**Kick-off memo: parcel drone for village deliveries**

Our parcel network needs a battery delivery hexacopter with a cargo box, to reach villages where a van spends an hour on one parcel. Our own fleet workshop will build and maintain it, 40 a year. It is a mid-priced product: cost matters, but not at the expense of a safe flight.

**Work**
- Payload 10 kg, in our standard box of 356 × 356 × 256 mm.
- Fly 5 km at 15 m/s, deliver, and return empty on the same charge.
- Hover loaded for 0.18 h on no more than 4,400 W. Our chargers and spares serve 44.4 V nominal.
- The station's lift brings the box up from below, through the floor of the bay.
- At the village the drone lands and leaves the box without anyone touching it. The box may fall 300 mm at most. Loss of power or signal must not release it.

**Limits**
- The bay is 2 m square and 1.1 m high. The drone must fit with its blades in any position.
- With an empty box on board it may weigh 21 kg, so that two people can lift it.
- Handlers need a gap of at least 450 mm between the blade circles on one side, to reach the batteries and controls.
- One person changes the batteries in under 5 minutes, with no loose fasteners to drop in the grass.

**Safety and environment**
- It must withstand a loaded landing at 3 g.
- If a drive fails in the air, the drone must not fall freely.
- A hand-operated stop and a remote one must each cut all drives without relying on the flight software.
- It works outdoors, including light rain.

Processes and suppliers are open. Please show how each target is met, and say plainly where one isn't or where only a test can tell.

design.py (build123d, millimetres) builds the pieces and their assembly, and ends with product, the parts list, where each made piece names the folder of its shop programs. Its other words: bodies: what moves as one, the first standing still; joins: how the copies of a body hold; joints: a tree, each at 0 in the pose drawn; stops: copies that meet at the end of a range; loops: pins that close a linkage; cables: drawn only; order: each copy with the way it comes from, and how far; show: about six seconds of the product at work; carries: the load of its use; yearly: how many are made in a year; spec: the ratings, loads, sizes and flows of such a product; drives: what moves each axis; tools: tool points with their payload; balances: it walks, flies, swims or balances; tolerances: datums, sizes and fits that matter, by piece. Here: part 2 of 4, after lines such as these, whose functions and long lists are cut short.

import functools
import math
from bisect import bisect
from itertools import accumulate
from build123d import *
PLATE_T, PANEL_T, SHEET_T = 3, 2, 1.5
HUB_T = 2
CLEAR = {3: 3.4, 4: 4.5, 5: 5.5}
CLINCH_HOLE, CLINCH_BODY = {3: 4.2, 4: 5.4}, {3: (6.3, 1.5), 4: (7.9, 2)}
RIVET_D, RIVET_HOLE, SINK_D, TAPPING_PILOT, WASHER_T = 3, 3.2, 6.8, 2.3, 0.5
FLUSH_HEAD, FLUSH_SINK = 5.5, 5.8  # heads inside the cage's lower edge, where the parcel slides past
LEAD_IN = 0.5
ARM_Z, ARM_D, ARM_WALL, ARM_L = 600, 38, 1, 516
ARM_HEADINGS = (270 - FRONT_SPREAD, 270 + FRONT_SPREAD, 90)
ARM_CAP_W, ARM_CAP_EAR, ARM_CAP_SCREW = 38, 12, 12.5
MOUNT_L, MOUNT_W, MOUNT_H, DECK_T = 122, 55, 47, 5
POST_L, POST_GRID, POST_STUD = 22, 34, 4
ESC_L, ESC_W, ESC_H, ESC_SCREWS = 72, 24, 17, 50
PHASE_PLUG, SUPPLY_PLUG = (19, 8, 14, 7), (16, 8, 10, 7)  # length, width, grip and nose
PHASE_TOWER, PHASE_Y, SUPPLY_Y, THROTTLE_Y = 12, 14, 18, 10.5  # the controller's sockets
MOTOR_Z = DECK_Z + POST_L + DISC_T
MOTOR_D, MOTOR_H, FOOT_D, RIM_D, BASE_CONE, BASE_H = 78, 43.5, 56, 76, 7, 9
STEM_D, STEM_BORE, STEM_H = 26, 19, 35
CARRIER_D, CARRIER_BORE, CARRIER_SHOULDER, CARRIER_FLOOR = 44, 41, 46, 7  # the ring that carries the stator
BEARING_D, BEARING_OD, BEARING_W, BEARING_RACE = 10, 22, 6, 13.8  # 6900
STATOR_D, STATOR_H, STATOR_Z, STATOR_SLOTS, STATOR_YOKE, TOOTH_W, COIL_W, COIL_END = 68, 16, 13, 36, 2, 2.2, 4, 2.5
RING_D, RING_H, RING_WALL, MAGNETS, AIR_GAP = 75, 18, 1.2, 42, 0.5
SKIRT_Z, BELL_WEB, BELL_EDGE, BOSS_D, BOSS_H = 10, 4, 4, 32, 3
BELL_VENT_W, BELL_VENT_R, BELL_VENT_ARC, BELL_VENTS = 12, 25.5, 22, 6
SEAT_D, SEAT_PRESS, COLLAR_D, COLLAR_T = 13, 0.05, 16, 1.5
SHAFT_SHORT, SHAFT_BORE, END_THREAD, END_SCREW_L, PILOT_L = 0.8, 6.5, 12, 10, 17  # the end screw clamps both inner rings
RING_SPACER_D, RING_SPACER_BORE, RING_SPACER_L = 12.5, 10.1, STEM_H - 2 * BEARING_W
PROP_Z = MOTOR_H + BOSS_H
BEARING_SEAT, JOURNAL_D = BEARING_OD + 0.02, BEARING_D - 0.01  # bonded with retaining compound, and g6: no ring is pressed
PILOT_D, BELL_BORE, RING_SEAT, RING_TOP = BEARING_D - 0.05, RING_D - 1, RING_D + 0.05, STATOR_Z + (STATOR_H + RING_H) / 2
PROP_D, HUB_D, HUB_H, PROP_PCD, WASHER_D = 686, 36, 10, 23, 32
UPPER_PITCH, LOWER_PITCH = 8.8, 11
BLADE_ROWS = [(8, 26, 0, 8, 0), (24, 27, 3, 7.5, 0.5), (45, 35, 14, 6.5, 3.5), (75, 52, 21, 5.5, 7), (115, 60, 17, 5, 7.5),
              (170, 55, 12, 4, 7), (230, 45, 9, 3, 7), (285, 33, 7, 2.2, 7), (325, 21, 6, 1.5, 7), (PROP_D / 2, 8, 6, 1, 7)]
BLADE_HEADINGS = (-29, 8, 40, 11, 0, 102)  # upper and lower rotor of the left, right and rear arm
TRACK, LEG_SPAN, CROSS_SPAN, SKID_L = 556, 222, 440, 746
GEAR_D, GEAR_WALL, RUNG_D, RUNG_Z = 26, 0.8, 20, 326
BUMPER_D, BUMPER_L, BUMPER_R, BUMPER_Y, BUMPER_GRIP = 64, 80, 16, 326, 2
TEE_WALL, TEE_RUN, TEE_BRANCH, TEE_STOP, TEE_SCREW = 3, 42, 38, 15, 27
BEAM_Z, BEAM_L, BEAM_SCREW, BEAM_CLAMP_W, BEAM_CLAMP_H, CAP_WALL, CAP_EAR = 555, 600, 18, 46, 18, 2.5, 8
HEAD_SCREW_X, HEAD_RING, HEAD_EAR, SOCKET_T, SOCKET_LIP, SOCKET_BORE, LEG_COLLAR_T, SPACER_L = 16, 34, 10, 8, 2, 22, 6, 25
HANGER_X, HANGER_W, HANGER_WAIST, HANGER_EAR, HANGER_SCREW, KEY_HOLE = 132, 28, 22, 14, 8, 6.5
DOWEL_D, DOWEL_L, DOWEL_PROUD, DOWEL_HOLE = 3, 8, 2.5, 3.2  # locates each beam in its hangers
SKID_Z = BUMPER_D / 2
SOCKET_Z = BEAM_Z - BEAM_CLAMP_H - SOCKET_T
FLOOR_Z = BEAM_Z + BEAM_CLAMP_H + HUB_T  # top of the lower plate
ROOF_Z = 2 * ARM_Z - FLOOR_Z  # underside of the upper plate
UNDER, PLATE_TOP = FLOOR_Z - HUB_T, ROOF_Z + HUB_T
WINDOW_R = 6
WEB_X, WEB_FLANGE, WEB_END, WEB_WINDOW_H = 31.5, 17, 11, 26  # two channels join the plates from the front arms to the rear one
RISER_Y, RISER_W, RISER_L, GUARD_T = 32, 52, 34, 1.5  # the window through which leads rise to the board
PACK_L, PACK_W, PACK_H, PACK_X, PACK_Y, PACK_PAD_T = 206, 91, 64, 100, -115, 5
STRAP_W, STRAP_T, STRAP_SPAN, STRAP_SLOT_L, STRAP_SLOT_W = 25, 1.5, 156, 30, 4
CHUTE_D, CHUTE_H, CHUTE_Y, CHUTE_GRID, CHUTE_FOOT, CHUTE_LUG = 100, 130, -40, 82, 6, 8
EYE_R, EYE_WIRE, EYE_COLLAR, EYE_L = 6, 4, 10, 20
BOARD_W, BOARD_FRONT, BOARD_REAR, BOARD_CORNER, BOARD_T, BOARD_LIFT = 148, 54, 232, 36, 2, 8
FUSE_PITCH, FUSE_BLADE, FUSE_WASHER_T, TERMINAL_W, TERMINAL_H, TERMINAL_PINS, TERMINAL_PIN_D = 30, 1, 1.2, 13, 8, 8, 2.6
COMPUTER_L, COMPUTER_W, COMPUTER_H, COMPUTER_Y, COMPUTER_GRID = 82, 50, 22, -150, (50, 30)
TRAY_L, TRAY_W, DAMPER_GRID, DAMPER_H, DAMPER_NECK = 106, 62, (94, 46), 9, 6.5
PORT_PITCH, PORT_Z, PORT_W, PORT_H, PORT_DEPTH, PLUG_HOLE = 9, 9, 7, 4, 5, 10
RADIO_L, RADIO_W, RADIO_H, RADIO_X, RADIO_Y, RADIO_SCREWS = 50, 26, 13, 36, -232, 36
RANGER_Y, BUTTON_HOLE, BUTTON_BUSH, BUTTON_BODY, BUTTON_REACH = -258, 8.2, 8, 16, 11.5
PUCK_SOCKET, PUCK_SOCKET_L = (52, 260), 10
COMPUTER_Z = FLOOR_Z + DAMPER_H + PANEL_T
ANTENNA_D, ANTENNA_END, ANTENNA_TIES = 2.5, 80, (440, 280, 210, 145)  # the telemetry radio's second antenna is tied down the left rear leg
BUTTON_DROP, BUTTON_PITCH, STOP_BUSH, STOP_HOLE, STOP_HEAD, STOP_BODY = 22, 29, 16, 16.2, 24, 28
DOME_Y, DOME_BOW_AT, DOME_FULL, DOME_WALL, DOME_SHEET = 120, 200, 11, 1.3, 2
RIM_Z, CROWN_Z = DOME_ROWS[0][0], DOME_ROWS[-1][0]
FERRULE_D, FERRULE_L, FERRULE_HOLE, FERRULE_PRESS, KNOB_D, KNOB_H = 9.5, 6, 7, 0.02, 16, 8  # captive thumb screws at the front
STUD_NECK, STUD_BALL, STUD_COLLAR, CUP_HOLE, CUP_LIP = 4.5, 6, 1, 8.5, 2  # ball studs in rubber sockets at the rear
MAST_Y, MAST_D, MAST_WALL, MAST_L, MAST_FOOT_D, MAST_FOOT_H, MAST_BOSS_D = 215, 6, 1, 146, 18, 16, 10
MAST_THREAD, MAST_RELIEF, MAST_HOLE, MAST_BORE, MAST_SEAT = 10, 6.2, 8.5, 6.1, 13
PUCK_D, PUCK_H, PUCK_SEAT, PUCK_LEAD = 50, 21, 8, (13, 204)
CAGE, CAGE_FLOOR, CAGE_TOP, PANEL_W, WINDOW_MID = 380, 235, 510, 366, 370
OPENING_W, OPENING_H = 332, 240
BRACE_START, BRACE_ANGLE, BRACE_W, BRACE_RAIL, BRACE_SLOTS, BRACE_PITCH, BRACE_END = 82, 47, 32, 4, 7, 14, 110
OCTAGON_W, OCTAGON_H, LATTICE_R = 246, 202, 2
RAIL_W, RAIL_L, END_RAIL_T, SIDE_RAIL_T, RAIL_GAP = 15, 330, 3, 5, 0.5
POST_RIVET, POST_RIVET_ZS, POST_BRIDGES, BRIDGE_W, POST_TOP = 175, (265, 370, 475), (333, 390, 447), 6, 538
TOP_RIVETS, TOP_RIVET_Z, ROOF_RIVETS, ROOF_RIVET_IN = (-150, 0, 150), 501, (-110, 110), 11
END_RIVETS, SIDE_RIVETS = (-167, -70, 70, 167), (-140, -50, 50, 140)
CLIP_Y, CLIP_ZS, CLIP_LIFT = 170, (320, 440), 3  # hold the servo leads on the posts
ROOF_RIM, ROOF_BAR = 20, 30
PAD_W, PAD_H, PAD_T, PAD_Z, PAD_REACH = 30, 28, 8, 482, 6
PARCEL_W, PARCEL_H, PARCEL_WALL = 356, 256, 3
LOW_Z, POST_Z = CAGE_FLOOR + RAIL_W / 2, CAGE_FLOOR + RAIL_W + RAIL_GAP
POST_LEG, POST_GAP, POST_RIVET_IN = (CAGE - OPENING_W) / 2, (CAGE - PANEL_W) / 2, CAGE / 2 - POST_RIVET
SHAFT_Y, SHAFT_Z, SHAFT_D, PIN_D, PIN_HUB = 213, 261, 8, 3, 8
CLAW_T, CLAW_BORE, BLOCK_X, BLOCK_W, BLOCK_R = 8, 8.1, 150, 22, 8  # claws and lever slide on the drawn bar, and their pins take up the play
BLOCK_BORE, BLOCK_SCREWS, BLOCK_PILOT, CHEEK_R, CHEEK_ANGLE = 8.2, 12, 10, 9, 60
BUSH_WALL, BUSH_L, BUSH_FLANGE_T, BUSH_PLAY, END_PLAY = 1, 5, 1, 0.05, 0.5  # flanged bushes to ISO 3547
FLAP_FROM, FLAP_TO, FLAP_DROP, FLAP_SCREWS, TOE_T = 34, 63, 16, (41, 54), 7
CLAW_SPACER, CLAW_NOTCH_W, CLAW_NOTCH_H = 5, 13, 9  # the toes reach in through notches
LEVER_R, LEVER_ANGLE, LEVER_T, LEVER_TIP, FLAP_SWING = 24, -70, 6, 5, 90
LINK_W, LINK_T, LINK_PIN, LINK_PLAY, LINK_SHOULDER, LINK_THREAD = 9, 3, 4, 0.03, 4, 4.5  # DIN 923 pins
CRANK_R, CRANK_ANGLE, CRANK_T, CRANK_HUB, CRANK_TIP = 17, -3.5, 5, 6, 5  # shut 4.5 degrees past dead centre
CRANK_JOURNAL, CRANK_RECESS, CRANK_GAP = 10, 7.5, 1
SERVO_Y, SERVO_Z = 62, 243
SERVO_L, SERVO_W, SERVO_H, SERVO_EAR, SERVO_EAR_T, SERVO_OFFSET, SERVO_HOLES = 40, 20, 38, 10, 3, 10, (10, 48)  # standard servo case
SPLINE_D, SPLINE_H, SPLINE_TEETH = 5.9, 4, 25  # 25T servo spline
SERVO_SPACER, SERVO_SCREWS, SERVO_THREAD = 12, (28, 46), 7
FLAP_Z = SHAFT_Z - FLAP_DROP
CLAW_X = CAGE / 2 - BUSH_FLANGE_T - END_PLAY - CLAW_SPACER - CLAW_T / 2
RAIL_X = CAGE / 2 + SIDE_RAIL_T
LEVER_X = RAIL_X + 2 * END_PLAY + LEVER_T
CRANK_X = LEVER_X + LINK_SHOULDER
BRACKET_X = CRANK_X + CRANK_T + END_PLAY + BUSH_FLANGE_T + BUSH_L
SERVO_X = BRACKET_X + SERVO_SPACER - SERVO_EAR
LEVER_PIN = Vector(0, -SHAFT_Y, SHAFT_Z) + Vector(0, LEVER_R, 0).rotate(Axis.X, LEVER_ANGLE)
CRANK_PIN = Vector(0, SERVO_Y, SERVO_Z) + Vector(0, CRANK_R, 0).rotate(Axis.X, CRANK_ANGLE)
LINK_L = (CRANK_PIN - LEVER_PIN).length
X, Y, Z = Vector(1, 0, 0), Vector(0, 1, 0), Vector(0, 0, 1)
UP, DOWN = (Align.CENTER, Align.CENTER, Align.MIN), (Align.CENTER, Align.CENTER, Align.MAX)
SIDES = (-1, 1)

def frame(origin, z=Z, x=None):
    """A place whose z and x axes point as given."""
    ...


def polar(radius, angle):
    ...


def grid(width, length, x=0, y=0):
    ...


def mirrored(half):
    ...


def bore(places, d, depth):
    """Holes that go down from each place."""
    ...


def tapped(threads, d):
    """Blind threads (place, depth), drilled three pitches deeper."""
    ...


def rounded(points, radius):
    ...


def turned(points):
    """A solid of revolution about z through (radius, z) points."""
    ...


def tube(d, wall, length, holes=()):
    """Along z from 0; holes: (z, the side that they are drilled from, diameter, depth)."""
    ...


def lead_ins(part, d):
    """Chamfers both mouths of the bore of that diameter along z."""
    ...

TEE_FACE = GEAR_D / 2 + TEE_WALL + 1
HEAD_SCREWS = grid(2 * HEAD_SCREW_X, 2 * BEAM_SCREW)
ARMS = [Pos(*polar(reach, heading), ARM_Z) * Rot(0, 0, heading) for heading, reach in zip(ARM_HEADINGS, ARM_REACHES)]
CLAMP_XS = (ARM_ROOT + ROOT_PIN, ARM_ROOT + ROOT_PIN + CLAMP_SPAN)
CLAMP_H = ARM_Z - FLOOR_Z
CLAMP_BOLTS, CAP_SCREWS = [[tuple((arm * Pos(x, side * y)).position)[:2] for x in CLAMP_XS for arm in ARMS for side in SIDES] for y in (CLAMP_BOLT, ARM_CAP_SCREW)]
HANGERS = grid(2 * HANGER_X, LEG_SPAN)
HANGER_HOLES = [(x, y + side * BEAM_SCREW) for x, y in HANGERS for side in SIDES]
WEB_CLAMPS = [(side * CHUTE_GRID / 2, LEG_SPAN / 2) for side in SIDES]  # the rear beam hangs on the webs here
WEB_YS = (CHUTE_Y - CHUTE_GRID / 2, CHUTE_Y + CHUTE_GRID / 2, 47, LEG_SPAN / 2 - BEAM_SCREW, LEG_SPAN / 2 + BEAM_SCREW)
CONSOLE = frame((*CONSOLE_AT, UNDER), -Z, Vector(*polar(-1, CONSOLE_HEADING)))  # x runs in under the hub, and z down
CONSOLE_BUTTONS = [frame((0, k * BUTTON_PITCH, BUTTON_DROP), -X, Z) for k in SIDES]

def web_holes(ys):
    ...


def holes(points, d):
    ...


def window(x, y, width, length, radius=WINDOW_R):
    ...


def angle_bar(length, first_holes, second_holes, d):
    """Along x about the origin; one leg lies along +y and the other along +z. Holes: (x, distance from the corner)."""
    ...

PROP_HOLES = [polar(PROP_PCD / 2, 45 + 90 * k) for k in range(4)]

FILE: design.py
def make_motor_bell():
    outer, ring, web = MOTOR_D / 2, RING_SEAT / 2, MOTOR_H - BELL_WEB
    with BuildPart() as part:
        add(turned([(ring + 0.3, SKIRT_Z), (outer, SKIRT_Z), (outer, MOTOR_H - BELL_EDGE), (outer - BELL_EDGE, MOTOR_H), (BOSS_D / 2, MOTOR_H),
                    (BOSS_D / 2, PROP_Z), (COLLAR_D / 2 + 0.1, PROP_Z), (COLLAR_D / 2 + 0.1, PROP_Z - COLLAR_T),
                    (SEAT_D / 2 + 0.3, PROP_Z - COLLAR_T), (SEAT_D / 2, PROP_Z - COLLAR_T - 0.3), (SEAT_D / 2, web),
                    (BELL_BORE / 2, web), (BELL_BORE / 2, RING_TOP), (ring, RING_TOP), (ring, SKIRT_Z + 0.3)]))
        with BuildSketch(Plane.XY.offset(web)):
            for k in range(BELL_VENTS):
                with BuildLine(mode=Mode.PRIVATE):
                    arc = CenterArc((0, 0), BELL_VENT_R, k * 360 / BELL_VENTS - BELL_VENT_ARC / 2, BELL_VENT_ARC)
                SlotArc(arc, BELL_VENT_W)
        extrude(amount=BELL_WEB, mode=Mode.SUBTRACT)
        bore([(x, y, PROP_Z) for x, y in PROP_HOLES], 3, BOSS_H + BELL_WEB)
    return part.part


def make_motor_shaft():
    journal, seat, top, pilot = JOURNAL_D / 2, (SEAT_D + SEAT_PRESS) / 2, PROP_Z + PILOT_L, PILOT_D / 2
    return turned([(3, SHAFT_SHORT), (journal - LEAD_IN, SHAFT_SHORT), (journal, SHAFT_SHORT + LEAD_IN), (journal, STEM_H), (seat - 0.3, STEM_H), (seat, STEM_H + 1),
                   (seat, PROP_Z - COLLAR_T), (COLLAR_D / 2, PROP_Z - COLLAR_T), (COLLAR_D / 2, PROP_Z), (pilot, PROP_Z), (pilot, top - 1), (pilot - 1, top),
                   (SHAFT_BORE / 2, top), (SHAFT_BORE / 2, END_THREAD), (3, END_THREAD)])


def make_ring_spacer():
    """It alone sets the bearings apart: the end screw is tightened before the lower ring's compound cures, so its force passes no ball."""
    return tube(RING_SPACER_D, (RING_SPACER_D - RING_SPACER_BORE) / 2, RING_SPACER_L)


def make_prop_washer():
    with BuildPart() as part:
        with BuildSketch():
            Circle(WASHER_D / 2)
            holes([(0, 0)], BEARING_D + 0.3)
            holes(PROP_HOLES, CLEAR[3])
        extrude(amount=PLATE_T)
    return part.part


def make_stator():
    yoke, tip = CARRIER_D / 2 + STATOR_YOKE, STATOR_D / 2
    with BuildPart() as part:
        with BuildSketch():
            Circle(yoke)
            with PolarLocations((yoke + tip) / 2 - 0.6, STATOR_SLOTS):
                Rectangle(tip - yoke + 1, TOOTH_W)
            holes([(0, 0)], CARRIER_D + 0.05)
        extrude(amount=STATOR_H)
        with Locations(Z * STATOR_H / 2), PolarLocations((yoke + tip) / 2, STATOR_SLOTS):
            Box(tip - yoke - 2, COIL_W, STATOR_H + 2 * COIL_END)
    return part.part


def make_magnet_ring():
    inner, back = STATOR_D / 2 + AIR_GAP, RING_D / 2 - RING_WALL
    with BuildPart() as part:
        with BuildSketch():
            Circle(RING_D / 2)
            Circle(back, mode=Mode.SUBTRACT)
            with PolarLocations(inner, MAGNETS):
                Rectangle(back - inner + 0.2, 4.2, align=(Align.MIN, Align.CENTER))
        extrude(amount=RING_H / 2, both=True)
    return part.part


def blade_section(radius, chord, angle, thickness, height, hand):
    """A cambered section square to x; hand 1 leads toward +y."""
    back, up = Vector(0, *polar(1, 180 + angle)), Vector(0, *polar(1, 90 + angle))
    nose = Vector(radius, chord * 0.4, height)
    camber = min(angle, 6) * chord / 200
    shape = [(1, 0.03), (0.7, 0.3), (0.35, 0.5), (0.1, 0.36), (0, 0), (0.1, -0.36), (0.35, -0.5), (0.7, -0.3), (1, -0.03)]
    points = [nose + back * chord * s + up * (thickness * t + camber * 4 * s * (1 - s)) for s, t in shape]
    points = [Vector(p.X, hand * p.Y, p.Z) for p in points]
    return Wire([Edge.make_spline(points, parameters=[0, 2.2, 4.6, 6.6, 8, 9.4, 11.4, 13.8, 16]), Edge.make_line(points[-1], points[0])])


def propeller(hand, pitch):
    set_to = lambda angle: math.degrees(math.atan(math.tan(math.radians(angle)) * pitch / UPPER_PITCH))
    blade = Solid.make_loft([blade_section(radius, chord, set_to(angle), thickness, height, hand) for radius, chord, angle, thickness, height in BLADE_ROWS])
    with BuildPart() as part:
        Cylinder(HUB_D / 2, HUB_H)
        with PolarLocations(0, 2):
            add(blade)
        bore([Z * HUB_H], BEARING_D, 2 * HUB_H)
        bore([(x, y, HUB_H) for x, y in PROP_HOLES], CLEAR[3], 2 * HUB_H)
    return part.part


def make_upper_propeller():
    return propeller(-1, UPPER_PITCH)


def make_lower_propeller():
    return propeller(1, LOWER_PITCH)


# ---------------------------------------------------------------- cage

END_SCREWS = [i * BLOCK_X + j * BLOCK_SCREWS / 2 for i in SIDES for j in SIDES]
SIDE_SCREWS = [SERVO_Y + y for y in SERVO_SCREWS]
CHEEKS = [(side * SHAFT_Y, SHAFT_Z - LOW_Z) for side in SIDES]


def brace_point(along, inward):
    """A point on the brace across the opening's upper right corner."""
    return tuple(Vector(BRACE_START, OPENING_H / 2) + Vector(*polar(along, -BRACE_ANGLE)) + Vector(*polar(inward, -BRACE_ANGLE - 90)))[:2]


def brace_at(inward, x=None, y=None):
    """Where a line along the brace reaches that x or y."""
    (x0, y0), (dx, dy) = brace_point(0, inward), polar(1, -BRACE_ANGLE)
    return brace_point((x - x0) / dx if y is None else (y - y0) / dy, inward)


def claw_notches(floor, claws):
    """Those of the end claws run out at the side."""
    for k in claws:
        window(k * (CLAW_X + CLAW_T / 2), floor, CLAW_NOTCH_W + abs(k) * CLAW_T, 2 * CLAW_NOTCH_H, 3.2)


def low_holes(screws, rivets):
    """The countersunk holes along a panel's lower edge, seen from inside the cage."""
    return [(-x, LOW_Z - WINDOW_MID) for x in (*screws, *rivets)]


def panel(screws, rivets, claws=()):
    """Its top faces into the cage."""
    right, top = OPENING_W / 2, OPENING_H / 2
    corner = [(BRACE_START, top), brace_at(0, x=right), (right, top)]
    slots = [[brace_point(2 + k * BRACE_PITCH + along, inward) for along, inward in
              ((0, BRACE_RAIL), (0, BRACE_W - BRACE_RAIL), (BRACE_PITCH - BRACE_RAIL, BRACE_W - BRACE_RAIL), (BRACE_PITCH - BRACE_RAIL, BRACE_RAIL))]
             for k in range(BRACE_SLOTS)]
    octagon = [brace_at(BRACE_W, y=OCTAGON_H / 2), brace_at(BRACE_W, x=OCTAGON_W / 2)]
    octagon += [(x, -y) for x, y in reversed(octagon)]
    eye = [brace_at(BRACE_RAIL, x=right), brace_point(BRACE_END, BRACE_RAIL), brace_point(BRACE_END, BRACE_W + 7)]
    eye += [(x, -y) for x, y in reversed(eye)]
    with BuildPart() as part:
        with BuildSketch():
            with Locations((0, (CAGE_FLOOR + CAGE_TOP) / 2 - WINDOW_MID)):
                Rectangle(PANEL_W, CAGE_TOP - CAGE_FLOOR)
            openings = [octagon + mirrored(octagon), eye, mirrored(eye)]
            openings += [[(i * x, j * y) for x, y in points] for points in (corner, *slots) for i in SIDES for j in SIDES]
            add([rounded(points, LATTICE_R) for points in openings], mode=Mode.SUBTRACT)
            for side in SIDES:
                window(side * 31, (top + OCTAGON_H / 2 + BRACE_RAIL) / 2, 52, top - OCTAGON_H / 2 - BRACE_RAIL, LATTICE_R)
            holes([(side * POST_RIVET, z - WINDOW_MID) for side in SIDES for z in POST_RIVET_ZS], RIVET_HOLE)
            holes([(x, TOP_RIVET_Z - WINDOW_MID) for x in TOP_RIVETS], RIVET_HOLE)
            holes([(0, PAD_Z - WINDOW_MID)], CLEAR[3])
            claw_notches(CAGE_FLOOR - WINDOW_MID, claws)
        extrude(amount=PANEL_T)
        with Locations(*[(x, y, PANEL_T) for x, y in low_holes(screws, rivets)]):
            CounterSinkHole(RIVET_HOLE / 2, FLUSH_SINK / 2, counter_sink_angle=90)
    return part.part


def make_end_panel():
    return panel(END_SCREWS, END_RIVETS, (-1, 0, 1))


def make_side_panel():
    return panel(SIDE_SCREWS, SIDE_RIVETS)


def make_end_rail():
    with BuildPart() as part:
        with BuildSketch():
            Rectangle(2 * CLAW_X - CLAW_NOTCH_W, RAIL_W)
            claw_notches(-RAIL_W / 2, [0])
            holes([(x, 0) for x in END_SCREWS], CLEAR[3])
            holes([(x, 0) for x in END_RIVETS], RIVET_HOLE)
        extrude(amount=END_RAIL_T)
    return part.part


def make_side_rail():
    """Its cheeks carry both release shafts, and it takes the link's pull from shaft to servo."""
    outer, inner = [Vector(CHEEKS[1]) + Vector(*polar(CHEEK_R, CHEEK_ANGLE + side * 90)) for side in SIDES]
    foot = lambda point, y: (point.X - (point.Y - y) / math.tan(math.radians(CHEEK_ANGLE)), y)
    half = [foot(outer, -RAIL_W / 2), (outer.X, outer.Y), (inner.X, inner.Y), foot(inner, RAIL_W / 2)]
    with BuildPart() as part:
        with BuildSketch():
            Polygon(*half, *mirrored(half), align=None)
            with Locations(*CHEEKS):
                Circle(CHEEK_R)
            holes(CHEEKS, SHAFT_D + 2 * BUSH_WALL)
            holes([(x, 0) for x in SIDE_SCREWS], CLEAR[3])
            holes([(x, 0) for x in SIDE_RIVETS], RIVET_HOLE)
        extrude(amount=SIDE_RAIL_T)
    return part.part


def make_top_rail():
    return angle_bar(RAIL_L, [(x, CAGE_TOP - TOP_RIVET_Z) for x in TOP_RIVETS], [(x, ROOF_RIVET_IN - PANEL_T) for x in ROOF_RIVETS], RIVET_HOLE)


def post_slots():
    """Lower and upper end of each slot in a corner post, from its foot."""
    marks = [POST_Z + BRIDGE_W / 2, *POST_BRIDGES, WINDOW_MID + OPENING_H / 2 + BRIDGE_W / 2]
    return [(a + BRIDGE_W / 2 - POST_Z, b - BRIDGE_W / 2 - POST_Z) for a, b in zip(marks, marks[1:])]


def make_corner_post():
    """Upright, with its inner faces on x = 0 and y = 0 and its legs toward +x and +y."""
    with BuildPart() as part:
        with BuildSketch() as section:
            Polygon((-SHEET_T, -SHEET_T), (POST_LEG, -SHEET_T), (POST_LEG, 0), (0, 0), (0, POST_LEG), (-SHEET_T, POST_LEG), align=None)
            fillet(section.vertices().sort_by_distance((-SHEET_T, -SHEET_T))[0], 2 * SHEET_T)
            fillet(section.vertices().sort_by_distance((0, 0))[0], SHEET_T)
        extrude(amount=POST_TOP - POST_Z)
        for low, high in post_slots():
            with Locations(Z * low):
                Box(2 * POST_GAP, 2 * POST_GAP, high - low, align=UP, mode=Mode.SUBTRACT)
        bore([frame(along * POST_RIVET_IN + Z * (z - POST_Z), across) for along, across in ((X, Y), (Y, X)) for z in POST_RIVET_ZS], RIVET_HOLE, SHEET_T)
    return part.part


def make_cage_roof():
    rim, bar_x, bar_y = CAGE / 2 - ROOF_RIM, HANGER_X, LEG_SPAN / 2
    spans = lambda bar: [(-rim, -bar - ROOF_BAR / 2), (ROOF_BAR / 2 - bar, bar - ROOF_BAR / 2), (bar + ROOF_BAR / 2, rim)]
    with BuildPart() as part:
        with BuildSketch():
            RectangleRounded(CAGE, CAGE, 3)
            for x0, x1 in spans(bar_x):
                for y0, y1 in spans(bar_y):
                    window((x0 + x1) / 2, (y0 + y1) / 2, x1 - x0, y1 - y0)
            holes([(x, y + side * HANGER_SCREW) for x, y in HANGERS for side in SIDES], CLEAR[4])
            holes([tuple(Vector(x, ROOF_RIVET_IN - CAGE / 2).rotate(Axis.Z, 90 * k))[:2] for k in range(4) for x in ROOF_RIVETS], RIVET_HOLE)
            holes([(HANGER_X, 0)], BUTTON_HOLE)
            holes(HANGER_HOLES, KEY_HOLE)
        extrude(amount=PLATE_T)
    return part.part


def make_parcel_guide():
    """A pad outside the panel, on z = 0; its two ramped ribs reach through the panel and steady the parcel."""
    reach = -PANEL_T - PAD_REACH
    with BuildPart() as part:
        with BuildSketch():
            with Locations((0, -4)):
                RectangleRounded(PAD_W, PAD_H, 2)
        extrude(amount=PAD_T)
        chamfer(part.faces().sort_by(Axis.Z)[-1].edges(), 1)
        with BuildSketch(Plane.YZ.offset(7.5), Plane.YZ.offset(-12.5)):
            Polygon((-6.5, 0), (-6.5, -PANEL_T), (3, reach), (7.5, reach), (7.5, 0), align=None)
        extrude(amount=5, dir=X)
        bore([Z * PAD_T], TAPPING_PILOT, PAD_T)
    return part.part


# ---------------------------------------------------------------- release; flat pieces have u along x and v along y

SHAFT_PINS = (-CLAW_X, 0, CLAW_X, LEVER_X - LEVER_T / 2)
CLAW_PIN, PIN_DEPTH = frame((11, 0, 0), X), 24
CLAW_THREADS = [frame((u, -FLAP_DROP - PLATE_T, 0), Y) for u in FLAP_SCREWS]
FLAP_HOLES = [(k * CLAW_X, u - FLAP_FROM) for k in (-1, 0, 1) for u in FLAP_SCREWS]
BLOCK_BACK = SHAFT_Y - CAGE / 2 - END_RAIL_T
BLOCK_PILOTS = [frame((BLOCK_BACK, LOW_Z - SHAFT_Z, side * BLOCK_SCREWS / 2), X) for side in SIDES]
BRACKET_THREADS = [(-y, LOW_Z - SERVO_Z) for y in SERVO_SCREWS]
SERVO_EAR_HOLES = grid(*SERVO_HOLES, y=SERVO_OFFSET)
CRANK_H, CRANK_FLOOR = SERVO_X - CRANK_GAP - CRANK_X, SERVO_X - SPLINE_H - CRANK_X


def make_release_shaft():
    with BuildPart() as part:
        with Locations(Z * -RAIL_X):
            Cylinder(SHAFT_D / 2, RAIL_X + LEVER_X, align=UP)
        chamfer(part.edges().filter_by(GeomType.CIRCLE), 2 * LEAD_IN)
        bore([frame((SHAFT_D, 0, z), X) for z in SHAFT_PINS], PIN_D, 2 * SHAFT_D)
    return part.part


def make_claw():
    toe, heel = -FLAP_DROP - PLATE_T, -FLAP_DROP - PLATE_T - TOE_T
    with BuildPart() as part:
        with BuildSketch() as outline:
            with BuildLine():
                ThreePointArc((1, 20), (-11, -2), (13, heel))
                Polyline((13, heel), (FLAP_TO - 4, heel), (FLAP_TO - 2, toe), (PIN_HUB + 7, toe))
                RadiusArc((PIN_HUB + 7, toe), (PIN_HUB, toe + 7), 7)
                Polyline((PIN_HUB, toe + 7), (PIN_HUB, 4), (2, 11), (4, 18), (1, 20))
            make_face()
            fillet(outline.vertices().sort_by_distance((2, 11))[0], 5.5)
            holes([(0, 0)], CLAW_BORE)
        extrude(amount=CLAW_T / 2, both=True)
        lead_ins(part, CLAW_BORE)
        bore(CLAW_THREADS, 3, TOE_T)
        bore([CLAW_PIN], PIN_D, PIN_DEPTH)
    return part.part


def make_flap():
    width = FLAP_TO - FLAP_FROM
    with BuildPart() as part:
        with BuildSketch():
            with Locations((0, width / 2)):
                RectangleRounded(2 * CLAW_X + CLAW_T + 2, width, 3)
        extrude(amount=PLATE_T)
        with Locations(*[(x, y, PLATE_T) for x, y in FLAP_HOLES]):
            CounterSinkHole(CLEAR[3] / 2, SINK_D / 2, counter_sink_angle=90)
    return part.part


def make_shaft_block():
    """Steadies the shaft between the cheeks, and is its own plain bearing."""
    low = CAGE_FLOOR - SHAFT_Z
    with BuildPart() as part:
        with BuildSketch():
            with BuildLine():
                Polyline(polar(BLOCK_R, 200), (0, low + 4), (4, low), (BLOCK_BACK, low), (BLOCK_BACK, low + RAIL_W), polar(BLOCK_R, 50))
                ThreePointArc(polar(BLOCK_R, 50), polar(BLOCK_R, 125), polar(BLOCK_R, 200))
            make_face()
            holes([(0, 0)], BLOCK_BORE)
        extrude(amount=BLOCK_W / 2, both=True)
        lead_ins(part, BLOCK_BORE)
        bore(BLOCK_PILOTS, TAPPING_PILOT, BLOCK_PILOT)
    return part.part


def lever_outline(hub, tip, length, angle=0):
    """Two round ends and their common tangents."""
    flank, end = math.degrees(math.acos((hub - tip) / length)), Vector(*polar(length, angle))
    with BuildSketch(mode=Mode.PRIVATE) as shape:
        with BuildLine():
            for side in SIDES:
                Line(polar(hub, angle + side * flank), end + Vector(*polar(tip, angle + side * flank)))
            CenterArc((0, 0), hub, angle + flank, 360 - 2 * flank)
            CenterArc(end, tip, angle - flank, 2 * flank)
        make_face()
    return shape.sketch

def make_release_lever():
    with BuildPart() as part:
        with BuildSketch():
            add(lever_outline(PIN_HUB, LEVER_TIP, LEVER_R, LEVER_ANGLE))
            holes([(0, 0)], CLAW_BORE)
            holes([polar(LEVER_R, LEVER_ANGLE)], 3)
        extrude(amount=LEVER_T / 2, both=True)
        lead_ins(part, CLAW_BORE)
        bore([CLAW_PIN], PIN_D, PIN_DEPTH)
    return part.part


def spline_points():
    return [polar(SPLINE_D / 2 - 0.25 * (k % 2), 180 * k / SPLINE_TEETH) for k in range(2 * SPLINE_TEETH)]


def make_servo_arm():
    """The crank. Its journal runs in the bracket's bush, so the servo takes the torque but not the link's pull."""
    with BuildPart() as part:
        extrude(lever_outline(CRANK_HUB, CRANK_TIP, CRANK_R), CRANK_T, dir=Z)
        Cylinder((CRANK_JOURNAL - BUSH_PLAY) / 2, CRANK_H, align=UP)
        with BuildSketch():
            Polygon(*spline_points(), align=None)
            with Locations((CRANK_R, 0)):
                Circle(1.5)
        extrude(amount=CRANK_H, mode=Mode.SUBTRACT)
        bore([frame((0, 0, 0), -Z)], CRANK_RECESS, CRANK_FLOOR)
    return part.part


def make_link():
    with BuildPart() as part:
        with BuildSketch():
            with Locations((LINK_L / 2, 0)):
                SlotCenterToCenter(LINK_L, LINK_W)
            holes([(0, 0), (LINK_L, 0)], LINK_PIN)
        extrude(amount=LINK_T)
    return part.part


def servo_bracket_levels():
    """Outline and height of the foot, of foot and crank stop together, and of the whole plate."""
    low, ledge, edge = CAGE_FLOOR - SERVO_Z, CRANK_PIN.Z - SERVO_Z - CRANK_TIP, SERVO_W / 2
    near, far, stop = 5 - SERVO_SCREWS[0], -5 - SERVO_SCREWS[1], -edge - 2
    plate = rounded([(edge, SERVO_OFFSET + 29), (-edge, SERVO_OFFSET + 29), (near + 1, low + RAIL_W), (far, low + RAIL_W), (far, low),
                     (near + 1, low - 3), (-edge, SERVO_OFFSET - 29), (edge, SERVO_OFFSET - 29)], 3.5)
    foot = rounded([(near, 40), (-60, 40), (-60, -40), (near, -40)], 3.5)
    both = rounded([(near, 40), (-60, 40), (-60, -40), (stop, -40), (stop, ledge), (near, ledge)], 3.5)
    return [((plate & foot).faces()[0], BRACKET_X - RAIL_X), ((plate & both).faces()[0], BRACKET_X - CRANK_X - 1), (plate, BUSH_L)]


def make_servo_bracket():
    """The plate stands on z = 0 round the crank's bush; foot and crank stop rise from it toward the cage."""
    levels = servo_bracket_levels()
    with BuildPart() as part:
        for outline, height in levels:
            extrude(outline, height, dir=Z)
        bore([Z * BUSH_L], CRANK_JOURNAL + 2 * BUSH_WALL, BUSH_L)
        bore([(x, y, BUSH_L) for x, y in SERVO_EAR_HOLES], 3, BUSH_L)
        tapped([((x, y, levels[0][1]), SERVO_THREAD) for x, y in BRACKET_THREADS], 3)
    return part.part


# ---------------------------------------------------------------- bought units

PHASE_SOCKET = frame(((PHASE_PLUG[1] - ESC_L) / 2, PHASE_Y, ESC_H / 2 + PHASE_TOWER), Z, Y)
SUPPLY_SOCKET, THROTTLE_SOCKET = [frame((-ESC_L / 2, y, 0), -X, Z) for y in (SUPPLY_Y, THROTTLE_Y)]


def power_key(length, width):
    """A plug's nose, with two corners cut so that it goes in one way only; on a supply plug that end is minus."""
    with BuildSketch(mode=Mode.PRIVATE) as shape:
        Rectangle(length - 3, width - 3)
        chamfer(shape.vertices().group_by(Axis.X)[0], width / 5)
    return shape.sketch


def power_plug(length, width, grip, nose):
    with BuildPart() as part:
        with BuildSketch():
            RectangleRounded(length, width, width / 4)
        extrude(amount=grip)
        extrude(power_key(length, width), 0.5 - nose)
    return part.part


def make_speed_controller():
    """Its mounting face is y = 0, and the heat sink's fins run along both broad faces."""
    with BuildPart() as part:
        Box(ESC_L, ESC_W, ESC_H, align=(Align.CENTER, Align.MIN, Align.CENTER))
        with Locations(*[(6, 4 + 4 * k, side * ESC_H / 2) for k in range(5) for side in SIDES]):
            Box(ESC_L - 12, 2, 5, mode=Mode.SUBTRACT)
        with Locations(PHASE_SOCKET):
            Box(*PHASE_PLUG[:2], PHASE_TOWER, align=DOWN)
        for at, key, depth in ((PHASE_SOCKET, power_key(*PHASE_PLUG[:2]), PHASE_PLUG[3]), (SUPPLY_SOCKET, power_key(*SUPPLY_PLUG[:2]), SUPPLY_PLUG[3]),
                               (THROTTLE_SOCKET, port_key(), PORT_DEPTH)):
            extrude(at * key, -depth, mode=Mode.SUBTRACT)
        bore([frame((side * ESC_SCREWS / 2, 0, 0), -Y) for side in SIDES], 3, 6)
    return part.part


def make_pack():
    with BuildPart() as part:
        Box(PACK_W, PACK_L, PACK_H, align=UP)
        fillet(part.edges().filter_by(Axis.Y), 4)
    return part.part


def make_strap():
    under = PACK_PAD_T + HUB_T
    with BuildPart() as part:
        with BuildSketch(Plane.XZ):
            with Locations((0, (PACK_H - under) / 2)):
                RectangleRounded(PACK_W + 2 * STRAP_T, PACK_H + under + 2 * STRAP_T, 2)
                RectangleRounded(PACK_W, PACK_H + under, 0.5, mode=Mode.SUBTRACT)
        extrude(amount=STRAP_W / 2, both=True)
    return part.part


def power_socket(length, width, height, nose, pitch, hole):
    """It stands on the board, soldered by its two pins."""
    with BuildPart() as part:
        with BuildSketch():
            RectangleRounded(length, width, width / 4)
        extrude(amount=height)
        extrude(Pos(0, 0, height) * power_key(length, width), -nose, mode=Mode.SUBTRACT)
        with GridLocations(pitch, 0, 2, 1):
            Cylinder(hole / 2 - 0.1, BOARD_T + 1, align=DOWN)
    return part.part


def make_main_fuse():
    """A bolt-down fuse to ISO 8820-5, type SF30."""
    with BuildPart() as part:
        with BuildSketch():
            RectangleRounded(FUSE_PITCH + 11, 12, 2)
            holes([(side * FUSE_PITCH / 2, 0) for side in SIDES], CLEAR[5])
        extrude(amount=FUSE_BLADE)
        with Locations(Z * FUSE_BLADE / 2):
            Box(16, 12, 8)
    return part.part


def make_fuse_terminal():
    with BuildPart() as part:
        Box(TERMINAL_W, TERMINAL_W, TERMINAL_H, align=UP)
        with Locations(*grid(TERMINAL_PINS, TERMINAL_PINS)):
            Cylinder(TERMINAL_PIN_D / 2, BOARD_T + 1, align=DOWN)
        bore([Z * TERMINAL_H], 5, TERMINAL_H - 1)
    return part.part


def make_parachute():
    feet = grid(CHUTE_GRID, CHUTE_GRID)
    with BuildPart() as part:
        with Locations(Z * CHUTE_FOOT):
            Cylinder(CHUTE_D / 2, CHUTE_H, align=UP)
        with Locations(Z * (CHUTE_FOOT + CHUTE_H)):
            Cylinder(CHUTE_D / 2 + 1.5, 12, align=DOWN)
        fillet(part.faces().sort_by(Axis.Z)[-1].edges(), 5)
        with BuildSketch():
            with PolarLocations(math.hypot(*feet[0]) - 6, 4, 45):
                SlotCenterToCenter(12, 14)
        extrude(amount=CHUTE_LUG)
        bore([(x, y, CHUTE_LUG) for x, y in feet], CLEAR[5], CHUTE_LUG)
    return part.part


def make_eye_bolt():
    """The eye is open along x."""
    with BuildPart() as part:
        add(turned([(0, -EYE_L), (2.5, -EYE_L), (2.5, 0), (EYE_COLLAR / 2, 0), (EYE_COLLAR / 2, 2), (3, 4), (0, 4)]))
        with Locations(Z * (EYE_R + EYE_WIRE - 0.5)):
            Torus(EYE_R, EYE_WIRE / 2, rotation=(0, 90, 90))
    return part.part


PORTS = [frame((PORT_PITCH * k, COMPUTER_W / 2, PORT_Z), Y, X) for k in range(-4, 5)] + \
        [frame((2 * PORT_PITCH * k, -COMPUTER_W / 2, PORT_Z), -Y, X) for k in range(-1, 2)]


def port_key():
    with BuildSketch(mode=Mode.PRIVATE) as shape:
        Rectangle(PORT_W, PORT_H)
        chamfer(shape.vertices().group_by(Axis.Y)[0], 1)
    return shape.sketch


def make_flight_computer():
    with BuildPart() as part:
        Box(COMPUTER_L + 2, COMPUTER_W, COMPUTER_H, align=UP)
        chamfer(part.faces().sort_by(Axis.Z)[-1].edges(), 3)
        with BuildSketch(*[Plane(at) for at in PORTS]):
            add(port_key())
        extrude(amount=-PORT_DEPTH, mode=Mode.SUBTRACT)
        bore([frame((x, y, 0), -Z) for x, y in grid(*COMPUTER_GRID)], 3, 6)
    return part.part


def make_signal_plug():
    with BuildPart() as part:
        extrude(port_key(), -PORT_DEPTH)
        Box(PORT_W + 1, PORT_H + 1, PORT_DEPTH, align=UP)
    return part.part


def make_damper():
    neck, top = DAMPER_NECK / 2, DAMPER_H + PANEL_T
    return turned([(1.5, -HUB_T - 1.5), (neck, -HUB_T - 1.5), (neck + 1, -HUB_T), (neck, -HUB_T), (neck, 0), (4.2, 0), (5.5, 3), (5.5, DAMPER_H - 3),
                   (4.2, DAMPER_H), (neck, DAMPER_H), (neck, top), (neck + 1, top), (neck, top + 1.5), (1.5, top + 1.5)])


def radio(whip):
    with BuildPart() as part:
        Box(RADIO_L, RADIO_W, RADIO_H, align=UP)
        fillet(part.edges().filter_by(Axis.Z), 3)
        with Locations((0, -6, RADIO_H)):
            Cylinder(4, 10, align=UP)
            Cylinder(2.5, whip, align=UP)
        bore([frame((side * RADIO_SCREWS / 2, 0, 0), -Z) for side in SIDES], 3, 6)
    return part.part


def make_telemetry_radio():
    return radio(95)


def make_receiver():
    return radio(60)


def make_rangefinder():
    with BuildPart() as part:
        Box(RADIO_SCREWS + 8, 16, 15, align=DOWN)
        fillet(part.edges().filter_by(Axis.Z), 4)
        bore([frame((side * 7, 0, -15), -Z) for side in SIDES], 11, 2)
        bore([(side * RADIO_SCREWS / 2, 0, 0) for side in SIDES], 3, 6)
    return part.part


def make_stop_button():
    """Its shoulder lies on the holder's face at z = 0, and an M16 x 1 bush reaches in."""
    bush, head = STOP_BUSH / 2, STOP_HEAD / 2
    with BuildPart() as part:
        add(turned([(0, -STOP_BODY), (bush - 1, -STOP_BODY), (bush - 1, -10), (bush, -10), (bush, 0), (bush + 2, 0), (bush + 2, 4), (bush - 2, 4), (bush - 2, 9),
                    (head, 9), (head, 16), (0, 16)]))
        fillet(part.faces().sort_by(Axis.Z)[-1].edges(), 4)
    return part.part


def make_puck_socket():
    """Its M8 x 0.75 bush reaches up through the plate, whose underside is z = 0; the plug comes from below."""
    with BuildPart() as part:
        add(turned([(0, -PUCK_SOCKET_L), (6, -PUCK_SOCKET_L), (6, 0), (4, 0), (4, BUTTON_BUSH), (0, BUTTON_BUSH)]))
        extrude(Pos(0, 0, -PUCK_SOCKET_L) * Rot(180, 0, 0) * port_key(), -PORT_DEPTH, mode=Mode.SUBTRACT)
    return part.part


def button(reach):
    """Its shoulder lies behind the plate at z = 0, and an M8 x 0.75 bush reaches through."""
    with BuildPart() as part:
        add(turned([(0, 4 - BUTTON_BODY), (5.5, 4 - BUTTON_BODY), (5.5, 0), (4, 0), (4, BUTTON_BUSH), (2.5, BUTTON_BUSH), (2.5, reach), (0, reach)]))
        with Locations(*[(side * 2, 0, 4 - BUTTON_BODY) for side in SIDES]):
            Box(2, 0.6, 4, align=DOWN)
    return part.part


def make_parcel_switch():
    return button(CAGE_TOP + PLATE_T - FLAP_Z - PARCEL_H)


def make_puck():
    """The origin is the end of the mast in its socket."""
    with BuildPart() as part:
        Cylinder(PUCK_D / 2, PUCK_H, align=UP)
        fillet(part.edges().filter_by(GeomType.CIRCLE), 9)
        Cylinder(5.5, PUCK_SEAT, align=DOWN)
        bore([(0, 0, 0)], MAST_BORE, PUCK_SEAT)
    return part.part


def make_servo_case():
    """The top of the case is z = 0, with the output at the origin."""
    with BuildPart() as part:
        with BuildSketch():
            with Locations((0, SERVO_OFFSET)):
                RectangleRounded(SERVO_W, SERVO_L, 2)
        extrude(amount=-SERVO_H)
        with BuildSketch(Plane.XY.offset(-SERVO_EAR)):
            with Locations((0, SERVO_OFFSET)):
                RectangleRounded(SERVO_W - 1, SERVO_HOLES[1] + 7, 2)
            holes(SERVO_EAR_HOLES, CLEAR[3])
        extrude(amount=-SERVO_EAR_T)
        bore([(0, 0, 0)], 8, 8)
    return part.part


def make_servo_output():
    with BuildPart() as part:
        Cylinder(3.98, 8, align=DOWN)
        with BuildSketch():
            Polygon(*spline_points(), align=None)
        extrude(amount=SPLINE_H)
        bore([Z * SPLINE_H], 3, 7)
    return part.part


def make_parcel():
    with BuildPart() as part:
        Box(PARCEL_W, PARCEL_W, PARCEL_H, align=UP)
        fillet(part.edges(), PARCEL_WALL)
        with Locations(Z * PARCEL_WALL):
            Box(PARCEL_W - 2 * PARCEL_WALL, PARCEL_W - 2 * PARCEL_WALL, PARCEL_H - 2 * PARCEL_WALL, align=UP, mode=Mode.SUBTRACT)
    return part.part


# ---------------------------------------------------------------- standard parts

def screw(d, length, head):
    """head: its outline as (radius, z) points."""
    with BuildPart() as part:
        add(turned([(0, -length), (d / 2, -length), *head, (0, head[-1][1])]))
        with BuildSketch(Plane.XY.offset(head[-1][1])):
            RegularPolygon(d / 3, 6, major_radius=False)
        extrude(amount=-d / 3, mode=Mode.SUBTRACT)
    return part.part


def cap_screw(d, length):
    r = {3: 2.75, 4: 3.5}[d]
    return screw(d, length, [(d / 2, 0), (r, 0), (r, 0.9 * d), (r - 0.1 * d, d)])


def button_screw(d, length):
    r = {3: 2.85, 4: 3.8, 5: 4.75, 6: 5.25}[d]
    return screw(d, length, [(d / 2, 0), (r, 0), (0.92 * r, 0.22 * d), (0.44 * r, 0.55 * d)])


def make_end_screw():
    """ISO 7380-2 M6: its flange bears on the whole face of the inner ring."""
    return screw(6, END_SCREW_L, [(3, 0), (6.8, 0), (6.8, 1.2), (5, 1.2), (2.6, 3.3)])


def sunk_screw(d, length):
    return screw(d, length, [(d / 2, -0.62 * d), (1.12 * d, 0)])


def tapping_screw(length):
    return screw(2.9, length, [(1.45, 0), (2.75, 0), (2.75, 1.4), (1.8, 2.4)])


def flush_head(d):
    """A countersunk head, seated in its countersink under z = 0."""
    sunk = (FLUSH_SINK - FLUSH_HEAD) / 2
    return [(d / 2, (d - FLUSH_SINK) / 2), (FLUSH_HEAD / 2, -sunk)]


def flush_screw(d, length):
    return screw(d, length, flush_head(d))


CAPTIVE_WAIST = FERRULE_L + 1
CAPTIVE_L = FERRULE_L + HUB_T + SHEET_T + CLINCH_BODY[4][1] + 1.5


def make_dome_screw():
    """Undone, it drops back into its ferrule and hangs there."""
    return turned([(0, -CAPTIVE_L), (1.5, -CAPTIVE_L), (2, 0.5 - CAPTIVE_L), (2, -CAPTIVE_WAIST), (1.5, -CAPTIVE_WAIST), (1.5, 0), (KNOB_D / 2, 0),
                   (KNOB_D / 2, KNOB_H - 1), (KNOB_D / 2 - 1, KNOB_H), (0, KNOB_H)])


def make_screw_ferrule():
    shank = (FERRULE_HOLE + FERRULE_PRESS) / 2
    return turned([(2.1, 0.2 - HUB_T), (shank, 0.2 - HUB_T), (shank, 0), (FERRULE_D / 2, 0), (FERRULE_D / 2, FERRULE_L), (2.1, FERRULE_L)])


STUD_L, CUP_H = 9, SHEET_T + 2 * CUP_LIP


def make_dome_stud():
    """Its point finds the rubber socket as the dome comes down."""
    neck, ball, top = STUD_NECK / 2, STUD_BALL / 2, STUD_COLLAR + CUP_H
    return turned([(0, -STUD_L), (2, -STUD_L), (2, 0), (5, 0), (5, STUD_COLLAR), (neck, STUD_COLLAR), (neck, top), (ball, top + 1), (ball, top + 2.5), (1, top + 7), (0, top + 7)])


def make_stud_socket():
    bore_r, neck = STUD_NECK / 2, CUP_HOLE / 2
    return turned([(bore_r, -CUP_LIP), (neck + 1.5, -CUP_LIP), (neck + 1.5, 0), (neck, 0), (neck, SHEET_T), (neck + 1, SHEET_T), (neck, SHEET_T + CUP_LIP), (bore_r, SHEET_T + CUP_LIP)])


def make_link_pin():
    shoulder, tip = (LINK_PIN - LINK_PLAY) / 2, -LINK_SHOULDER - LINK_THREAD
    with BuildPart() as part:
        add(turned([(0, tip), (1.5, tip), (1.5, -LINK_SHOULDER), (shoulder, -LINK_SHOULDER), (shoulder, 0), (3.5, 0), (3.5, 1.8), (0, 1.8)]))
        with Locations(Z * 1.8):
            Box(8, 0.8, 1.8, mode=Mode.SUBTRACT)
    return part.part


def flanged_bush(d, flange_d):
    inner, outer = (d + BUSH_PLAY) / 2, d / 2 + BUSH_WALL
    return turned([(inner, -BUSH_L), (outer - 0.3, -BUSH_L), (outer, 0.5 - BUSH_L), (outer, 0), (flange_d / 2, 0), (flange_d / 2, BUSH_FLANGE_T), (inner, BUSH_FLANGE_T)])


def hexagon(flats, height, thread):
    with BuildPart() as part:
        with BuildSketch():
            RegularPolygon(flats / 2, 6, major_radius=False)
            holes([(0, 0)], thread)
        extrude(amount=height)
    return part.part


def lock_nut(d):
    return hexagon(*{4: (7, 5), 5: (8, 6.2)}[d], d)


def make_motor_post():
    with BuildPart() as part:
        add(hexagon(5.5, POST_L, 3))
        with Locations(Z * (POST_L + POST_STUD)):
            Cylinder(1.5, POST_L + POST_STUD - 10, align=DOWN)
    return part.part


def rivet(grip):
    return turned([(0, -grip - 1.8), (1.8, -grip - 1.2), (2.6, -grip), (RIVET_D / 2, -grip), (RIVET_D / 2, 0), (2.6, 0), (1.8, 1.2), (0, 1.8)])


def flush_rivet(grip):
    return turned([(0, -grip - 1.8), (1.8, -grip - 1.2), (2.6, -grip), (RIVET_D / 2, -grip), *flush_head(RIVET_D), (0, flush_head(RIVET_D)[-1][1])])


def make_tube_cap():
    core, outer = GEAR_D / 2 - GEAR_WALL - 0.7, GEAR_D / 2
    ribs = [point for z in (-10, -7, -4) for point in ((core, z), (core + 1, z + 1.2), (core, z + 1.5))]
    return turned([(0, 0), (core - 1.5, 0), (core - 1.5, -10), *ribs, (core, 0), (outer, 0), (outer, 1), (outer - 1, 2), (0, 2)])


def make_grommet():
    neck, lead = PLUG_HOLE / 2, 1.25
    return turned([(lead, -DOME_WALL - 1.5), (neck, -DOME_WALL - 1.5), (neck + 1, -DOME_WALL), (neck, -DOME_WALL), (neck, 0), (neck + 1.5, 0), (neck + 0.5, 1.5), (lead, 1.5)])


def make_cable_clip():
    """The lead runs along y."""
    with BuildPart() as part:
        Box(8, 12, 2 * CLIP_LIFT, align=UP)
        with Locations(Z * CLIP_LIFT):
            Cylinder(1.5, 12, rotation=(90, 0, 0), mode=Mode.SUBTRACT)
            Box(2, 12, CLIP_LIFT, align=UP, mode=Mode.SUBTRACT)
    return part.part


def make_edge_guard():
    """A rubber channel round a window of the plate, whose underside is z = 0."""
    with BuildPart() as part:
        with BuildSketch(Plane.XY.offset(-GUARD_T), Plane.XY.offset(HUB_T)):
            RectangleRounded(RISER_W + 2, RISER_L + 2, WINDOW_R + 1)
        extrude(amount=GUARD_T)
        with BuildSketch():
            RectangleRounded(RISER_W, RISER_L, WINDOW_R)
        extrude(amount=HUB_T)
        with BuildSketch(Plane.XY.offset(-GUARD_T)):
            RectangleRounded(RISER_W - 2 * GUARD_T, RISER_L - 2 * GUARD_T, WINDOW_R - GUARD_T)
        extrude(amount=HUB_T + 2 * GUARD_T, mode=Mode.SUBTRACT)
    return part.part


def make_cable_tie():
    """Round a leg, and round the lead on its +x side."""
    leg, lead, reach = GEAR_D / 2, ANTENNA_D / 2, (GEAR_D + ANTENNA_D) / 2
    with BuildPart() as part:
        with BuildSketch():
            add(lever_outline(leg + 1, lead + 1, reach))
            with Locations(polar(leg + 2, -40)):
                Rectangle(4, 4, rotation=-40)
            add(lever_outline(leg, lead, reach), mode=Mode.SUBTRACT)
        extrude(amount=1.25, both=True)
    return part.part


def clinch_nut(d):
    shank, (body, height) = CLINCH_HOLE[d] / 2, CLINCH_BODY[d]
    return turned([(d / 2, -0.9), (shank, -0.9), (shank, 0), (body / 2, 0), (body / 2, height), (d / 2, height)])


def make_inner_ring():
    return tube(BEARING_RACE, (BEARING_RACE - BEARING_D) / 2, BEARING_W)


def make_outer_ring():
    return tube(BEARING_OD, (BEARING_OD - BEARING_RACE) / 2 - 0.05, BEARING_W)


# ---------------------------------------------------------------- where the copies stand

def each(parents, *places):
    return [parent * place for parent in parents for place in places]


def level(points, z, way=Z):
    return [frame((x, y, z), way, X) for x, y in points]


def placed(piece, places):
    return [at * piece for at in places]


HALF_TURN = [Rot(0, 0, 0), Rot(0, 0, 180)]
CORNERS = [Pos(x, y) for x, y in grid(TRACK, LEG_SPAN)]
CROSS_TEES = [frame((x, y, SKID_Z), X * -x, Y * -x) for x, y in grid(TRACK, CROSS_SPAN)]
MOUNT_HALVES = each(ARMS, Rot(0, 0, 0), Rot(180, 0, 0))
MOTORS = each(MOUNT_HALVES, Pos(0, 0, MOTOR_Z))
ROTORS = [motor * Rot(0, 0, (heading - ARM_HEADINGS[k // 2]) * (-1) ** k) for k, (motor, heading) in enumerate(zip(MOTORS, BLADE_HEADINGS))]
WALLS = [Rot(0, 0, 90 * k) * frame((0, -CAGE / 2, 0), -Y, X) for k in range(4)]  # outer faces: front, right, rear, left; y is up
SHAFTS = each(HALF_TURN, frame((0, -SHAFT_Y, SHAFT_Z), X, Y))
SERVOS = each(HALF_TURN, frame((SERVO_X, SERVO_Y, SERVO_Z), -X, -Y))
CRANKS = each(SERVOS, Rot(0, 0, 180 - CRANK_ANGLE))
CONTROLLERS = each(MOUNT_HALVES, Pos(0, -MOUNT_W / 2))
COMPUTER = Pos(0, COMPUTER_Y, COMPUTER_Z)
MAST_Z = CROWN_Z + MAST_FOOT_H - MAST_SEAT
FLIP = Rot(180, 0, 0)
INSIDE = Pos(0, LOW_Z, -PANEL_T) * FLIP  # on a wall: the inner face of the panel's lower edge
PUCK_PORT = Pos(*PUCK_SOCKET, UNDER - PUCK_SOCKET_L) * FLIP

AT = {
    "Skid": [frame((side * TRACK / 2, -SKID_L / 2, SKID_Z), Y, Z) for side in SIDES],
    "Cross tube": [frame((TEE_STOP - TRACK / 2, side * CROSS_SPAN / 2, SKID_Z), X, Z) for side in SIDES],
    "Cross tee": CROSS_TEES,
    "Tee screw": each(CROSS_TEES, *[frame((0, TEE_FACE, z), Y) for z in (0, TEE_SCREW)]),
    "Leg tee": each(CORNERS, frame(Z * SKID_Z, Z, Y)),
    "Leg": each(CORNERS, Pos(0, 0, SKID_Z + TEE_STOP)),
    "Rung tee": [frame((x, y, RUNG_Z), Y * -y, Z) for x, y in grid(TRACK, LEG_SPAN)],
    "Rung": [frame((side * TRACK / 2, TEE_STOP - LEG_SPAN / 2, RUNG_Z), Y, Z) for side in SIDES],
    "Bumper": [frame((x, y - BUMPER_L / 2, SKID_Z), Y, Z) for x, y in grid(TRACK, 2 * BUMPER_Y)],
    "Leg collar": each(CORNERS, Pos(0, 0, SOCKET_Z - SPACER_L) * FLIP),
    "Leg spacer": each(CORNERS, *level(HEAD_SCREWS, SOCKET_Z - SPACER_L)),
    "Leg socket": each(CORNERS, Pos(0, 0, SOCKET_Z + SOCKET_T) * FLIP),
    "Beam clamp": each(CORNERS, *[frame((side * HEAD_SCREW_X, 0, BEAM_Z), -X, Y) for side in SIDES]) + [frame((x, y, BEAM_Z), X, Y) for x, y in HANGERS + WEB_CLAMPS],
    "Beam": [frame((-BEAM_L / 2, side * LEG_SPAN / 2, BEAM_Z), X, Y) for side in SIDES],
    "Tube cap": [frame((x, y, BEAM_Z), X * x) for y in (-LEG_SPAN / 2, LEG_SPAN / 2) for x in (-BEAM_L / 2, BEAM_L / 2)],
    "Beam cap": each(CORNERS, *[frame((side * HEAD_SCREW_X, 0, BEAM_Z), X, Y) for side in SIDES]) + [frame((x, y, BEAM_Z), -X, Y) for x, y in WEB_CLAMPS],
    "Leg screw": each(CORNERS, *level(HEAD_SCREWS, BEAM_Z + CAP_EAR)),
    "Hanger": [frame((x, y, BEAM_Z), -X, Y) for x, y in HANGERS],
    "Dowel": level(HANGERS, BEAM_Z - GEAR_D / 2 + DOWEL_PROUD - DOWEL_L),
    "Hanger screw": level(HANGER_HOLES, BEAM_Z - HANGER_EAR, -Z),
    "Hanger nut": level(HANGER_HOLES, FLOOR_Z),
    "Web screw": level(web_holes(WEB_YS[3:]), BEAM_Z - CAP_EAR, -Z),
    "Cable tie": [Pos(-TRACK / 2, LEG_SPAN / 2, z) for z in ANTENNA_TIES],
    "Roof screw": level([(x, y + side * HANGER_SCREW) for x, y in HANGERS for side in SIDES], CAGE_TOP, -Z),

    "Cage roof": [Pos(0, 0, CAGE_TOP)],
    "Top rail": each(WALLS, frame((0, CAGE_TOP, -PANEL_T), -Z, X)),
    "Roof rivet": each(WALLS, *[frame((x, CAGE_TOP + PLATE_T, -ROOF_RIVET_IN), Y) for x in ROOF_RIVETS]),
    "End panel": each(WALLS[::2], frame(Y * WINDOW_MID, -Z, -X)),
    "Side panel": each(WALLS[1::2], frame(Y * WINDOW_MID, -Z, -X)),
    "End rail": each(WALLS[::2], Pos(0, LOW_Z)),
    "Side rail": each(WALLS[1::2], Pos(0, LOW_Z)),
    "Low rivet": each(WALLS[::2], *[Pos(x, 0) * INSIDE for x in END_RIVETS]),
    "Side rivet": each(WALLS[1::2], *[Pos(x, 0) * INSIDE for x in SIDE_RIVETS]),
    "Corner post": [Rot(0, 0, 90 * k) * Pos(-CAGE / 2, -CAGE / 2, POST_Z) for k in range(4)],
    "Panel rivet": each(WALLS, *[Pos(x, TOP_RIVET_Z) for x in TOP_RIVETS], *[Pos(side * POST_RIVET, z, SHEET_T) for side in SIDES for z in POST_RIVET_ZS]),
    "Parcel guide": each(WALLS, Pos(0, PAD_Z)),
    "Guide screw": each(WALLS, Pos(0, PAD_Z, -PANEL_T) * FLIP),
    "Parcel switch": level([(HANGER_X, 0)], CAGE_TOP + PLATE_T, -Z),
    "Switch nut": level([(HANGER_X, 0)], CAGE_TOP, -Z) + each([CONSOLE], *CONSOLE_BUTTONS) + level([PUCK_SOCKET], FLOOR_Z),
    "Parcel": [Pos(0, 0, FLAP_Z)],

    "Release shaft": SHAFTS,
    "Claw": each(SHAFTS, *[Pos(0, 0, x) for x in SHAFT_PINS[:3]]),
    "Claw spacer": each(SHAFTS, *[frame(Z * side * (CLAW_X + CLAW_T / 2), Z * side) for side in SIDES]),
    "Release lever": each(SHAFTS, Pos(0, 0, SHAFT_PINS[3])),
    "Spring pin": each(SHAFTS, *[frame((PIN_HUB, 0, x), -X) for x in SHAFT_PINS]),
    "Shaft block": each(SHAFTS, *[Pos(0, 0, side * BLOCK_X) for side in SIDES]),
    "Shaft bush": each(WALLS[1::2], *[Pos(x, LOW_Z + y) * FLIP for x, y in CHEEKS]),
    "Block screw": each(WALLS[::2], *[Pos(x, 0) * INSIDE for x in END_SCREWS]),
    "Flap": each(HALF_TURN, Pos(0, FLAP_FROM - SHAFT_Y, FLAP_Z - PLATE_T)),
    "Flap screw": each(HALF_TURN, *[Pos(x, y + FLAP_FROM - SHAFT_Y, FLAP_Z) for x, y in FLAP_HOLES]),
    "Link": each(HALF_TURN, frame(LEVER_PIN + X * (LEVER_X + (LINK_SHOULDER - LINK_T) / 2), X, CRANK_PIN - LEVER_PIN)),
    "Link pin": each(HALF_TURN, frame(LEVER_PIN + X * CRANK_X, X), frame(CRANK_PIN + X * LEVER_X, -X)),
    "Servo bracket": each(SERVOS, Pos(0, 0, SERVO_X - BRACKET_X)),
    "Crank bush": each(SERVOS, Pos(0, 0, SERVO_X - BRACKET_X + BUSH_L)),
    "Bracket screw": each(WALLS[1::2], *[Pos(x, 0) * INSIDE for x in SIDE_SCREWS]),
    "Servo case": SERVOS,
    "Servo output": CRANKS,
    "Servo arm": each(CRANKS, Pos(0, 0, SERVO_X - CRANK_X) * FLIP),
    "Servo arm washer": each(CRANKS, Pos(0, 0, SPLINE_H)),
    "Servo arm screw": each(CRANKS, Pos(0, 0, SPLINE_H + WASHER_T)),
    "Servo spacer": each(SERVOS, *level(SERVO_EAR_HOLES, -SERVO_EAR)),

    "Servo screw": each(SERVOS, *level(SERVO_EAR_HOLES, -SERVO_EAR - SERVO_EAR_T, -Z)),
    "Cable clip": each(WALLS[1::2], *[Pos(CLIP_Y, z, SHEET_T) for z in CLIP_ZS]),

    "Lower plate": [Pos(0, 0, UNDER)],
    "Upper plate": [Pos(0, 0, ROOF_Z)],
    "Hub web": [frame((side * WEB_X, 0, ARM_Z), Z * side, X * side) for side in SIDES],
    "Web nut": level(web_holes(WEB_YS), FLOOR_Z + SHEET_T) + level(web_holes(WEB_YS[2:]), ROOF_Z - SHEET_T, -Z),
    "Arm clamp": [arm * frame(X * x, -X, Y) for x in CLAMP_XS for arm in ARMS],
    "Root pin": each(ARMS, Pos(CLAMP_XS[0], 0, -CLAMP_H)),
    "Arm cap": [arm * frame(X * x, X, Y) for x in CLAMP_XS for arm in ARMS],
    "Clamp screw": level(CLAMP_BOLTS, ARM_Z + ARM_CAP_EAR),
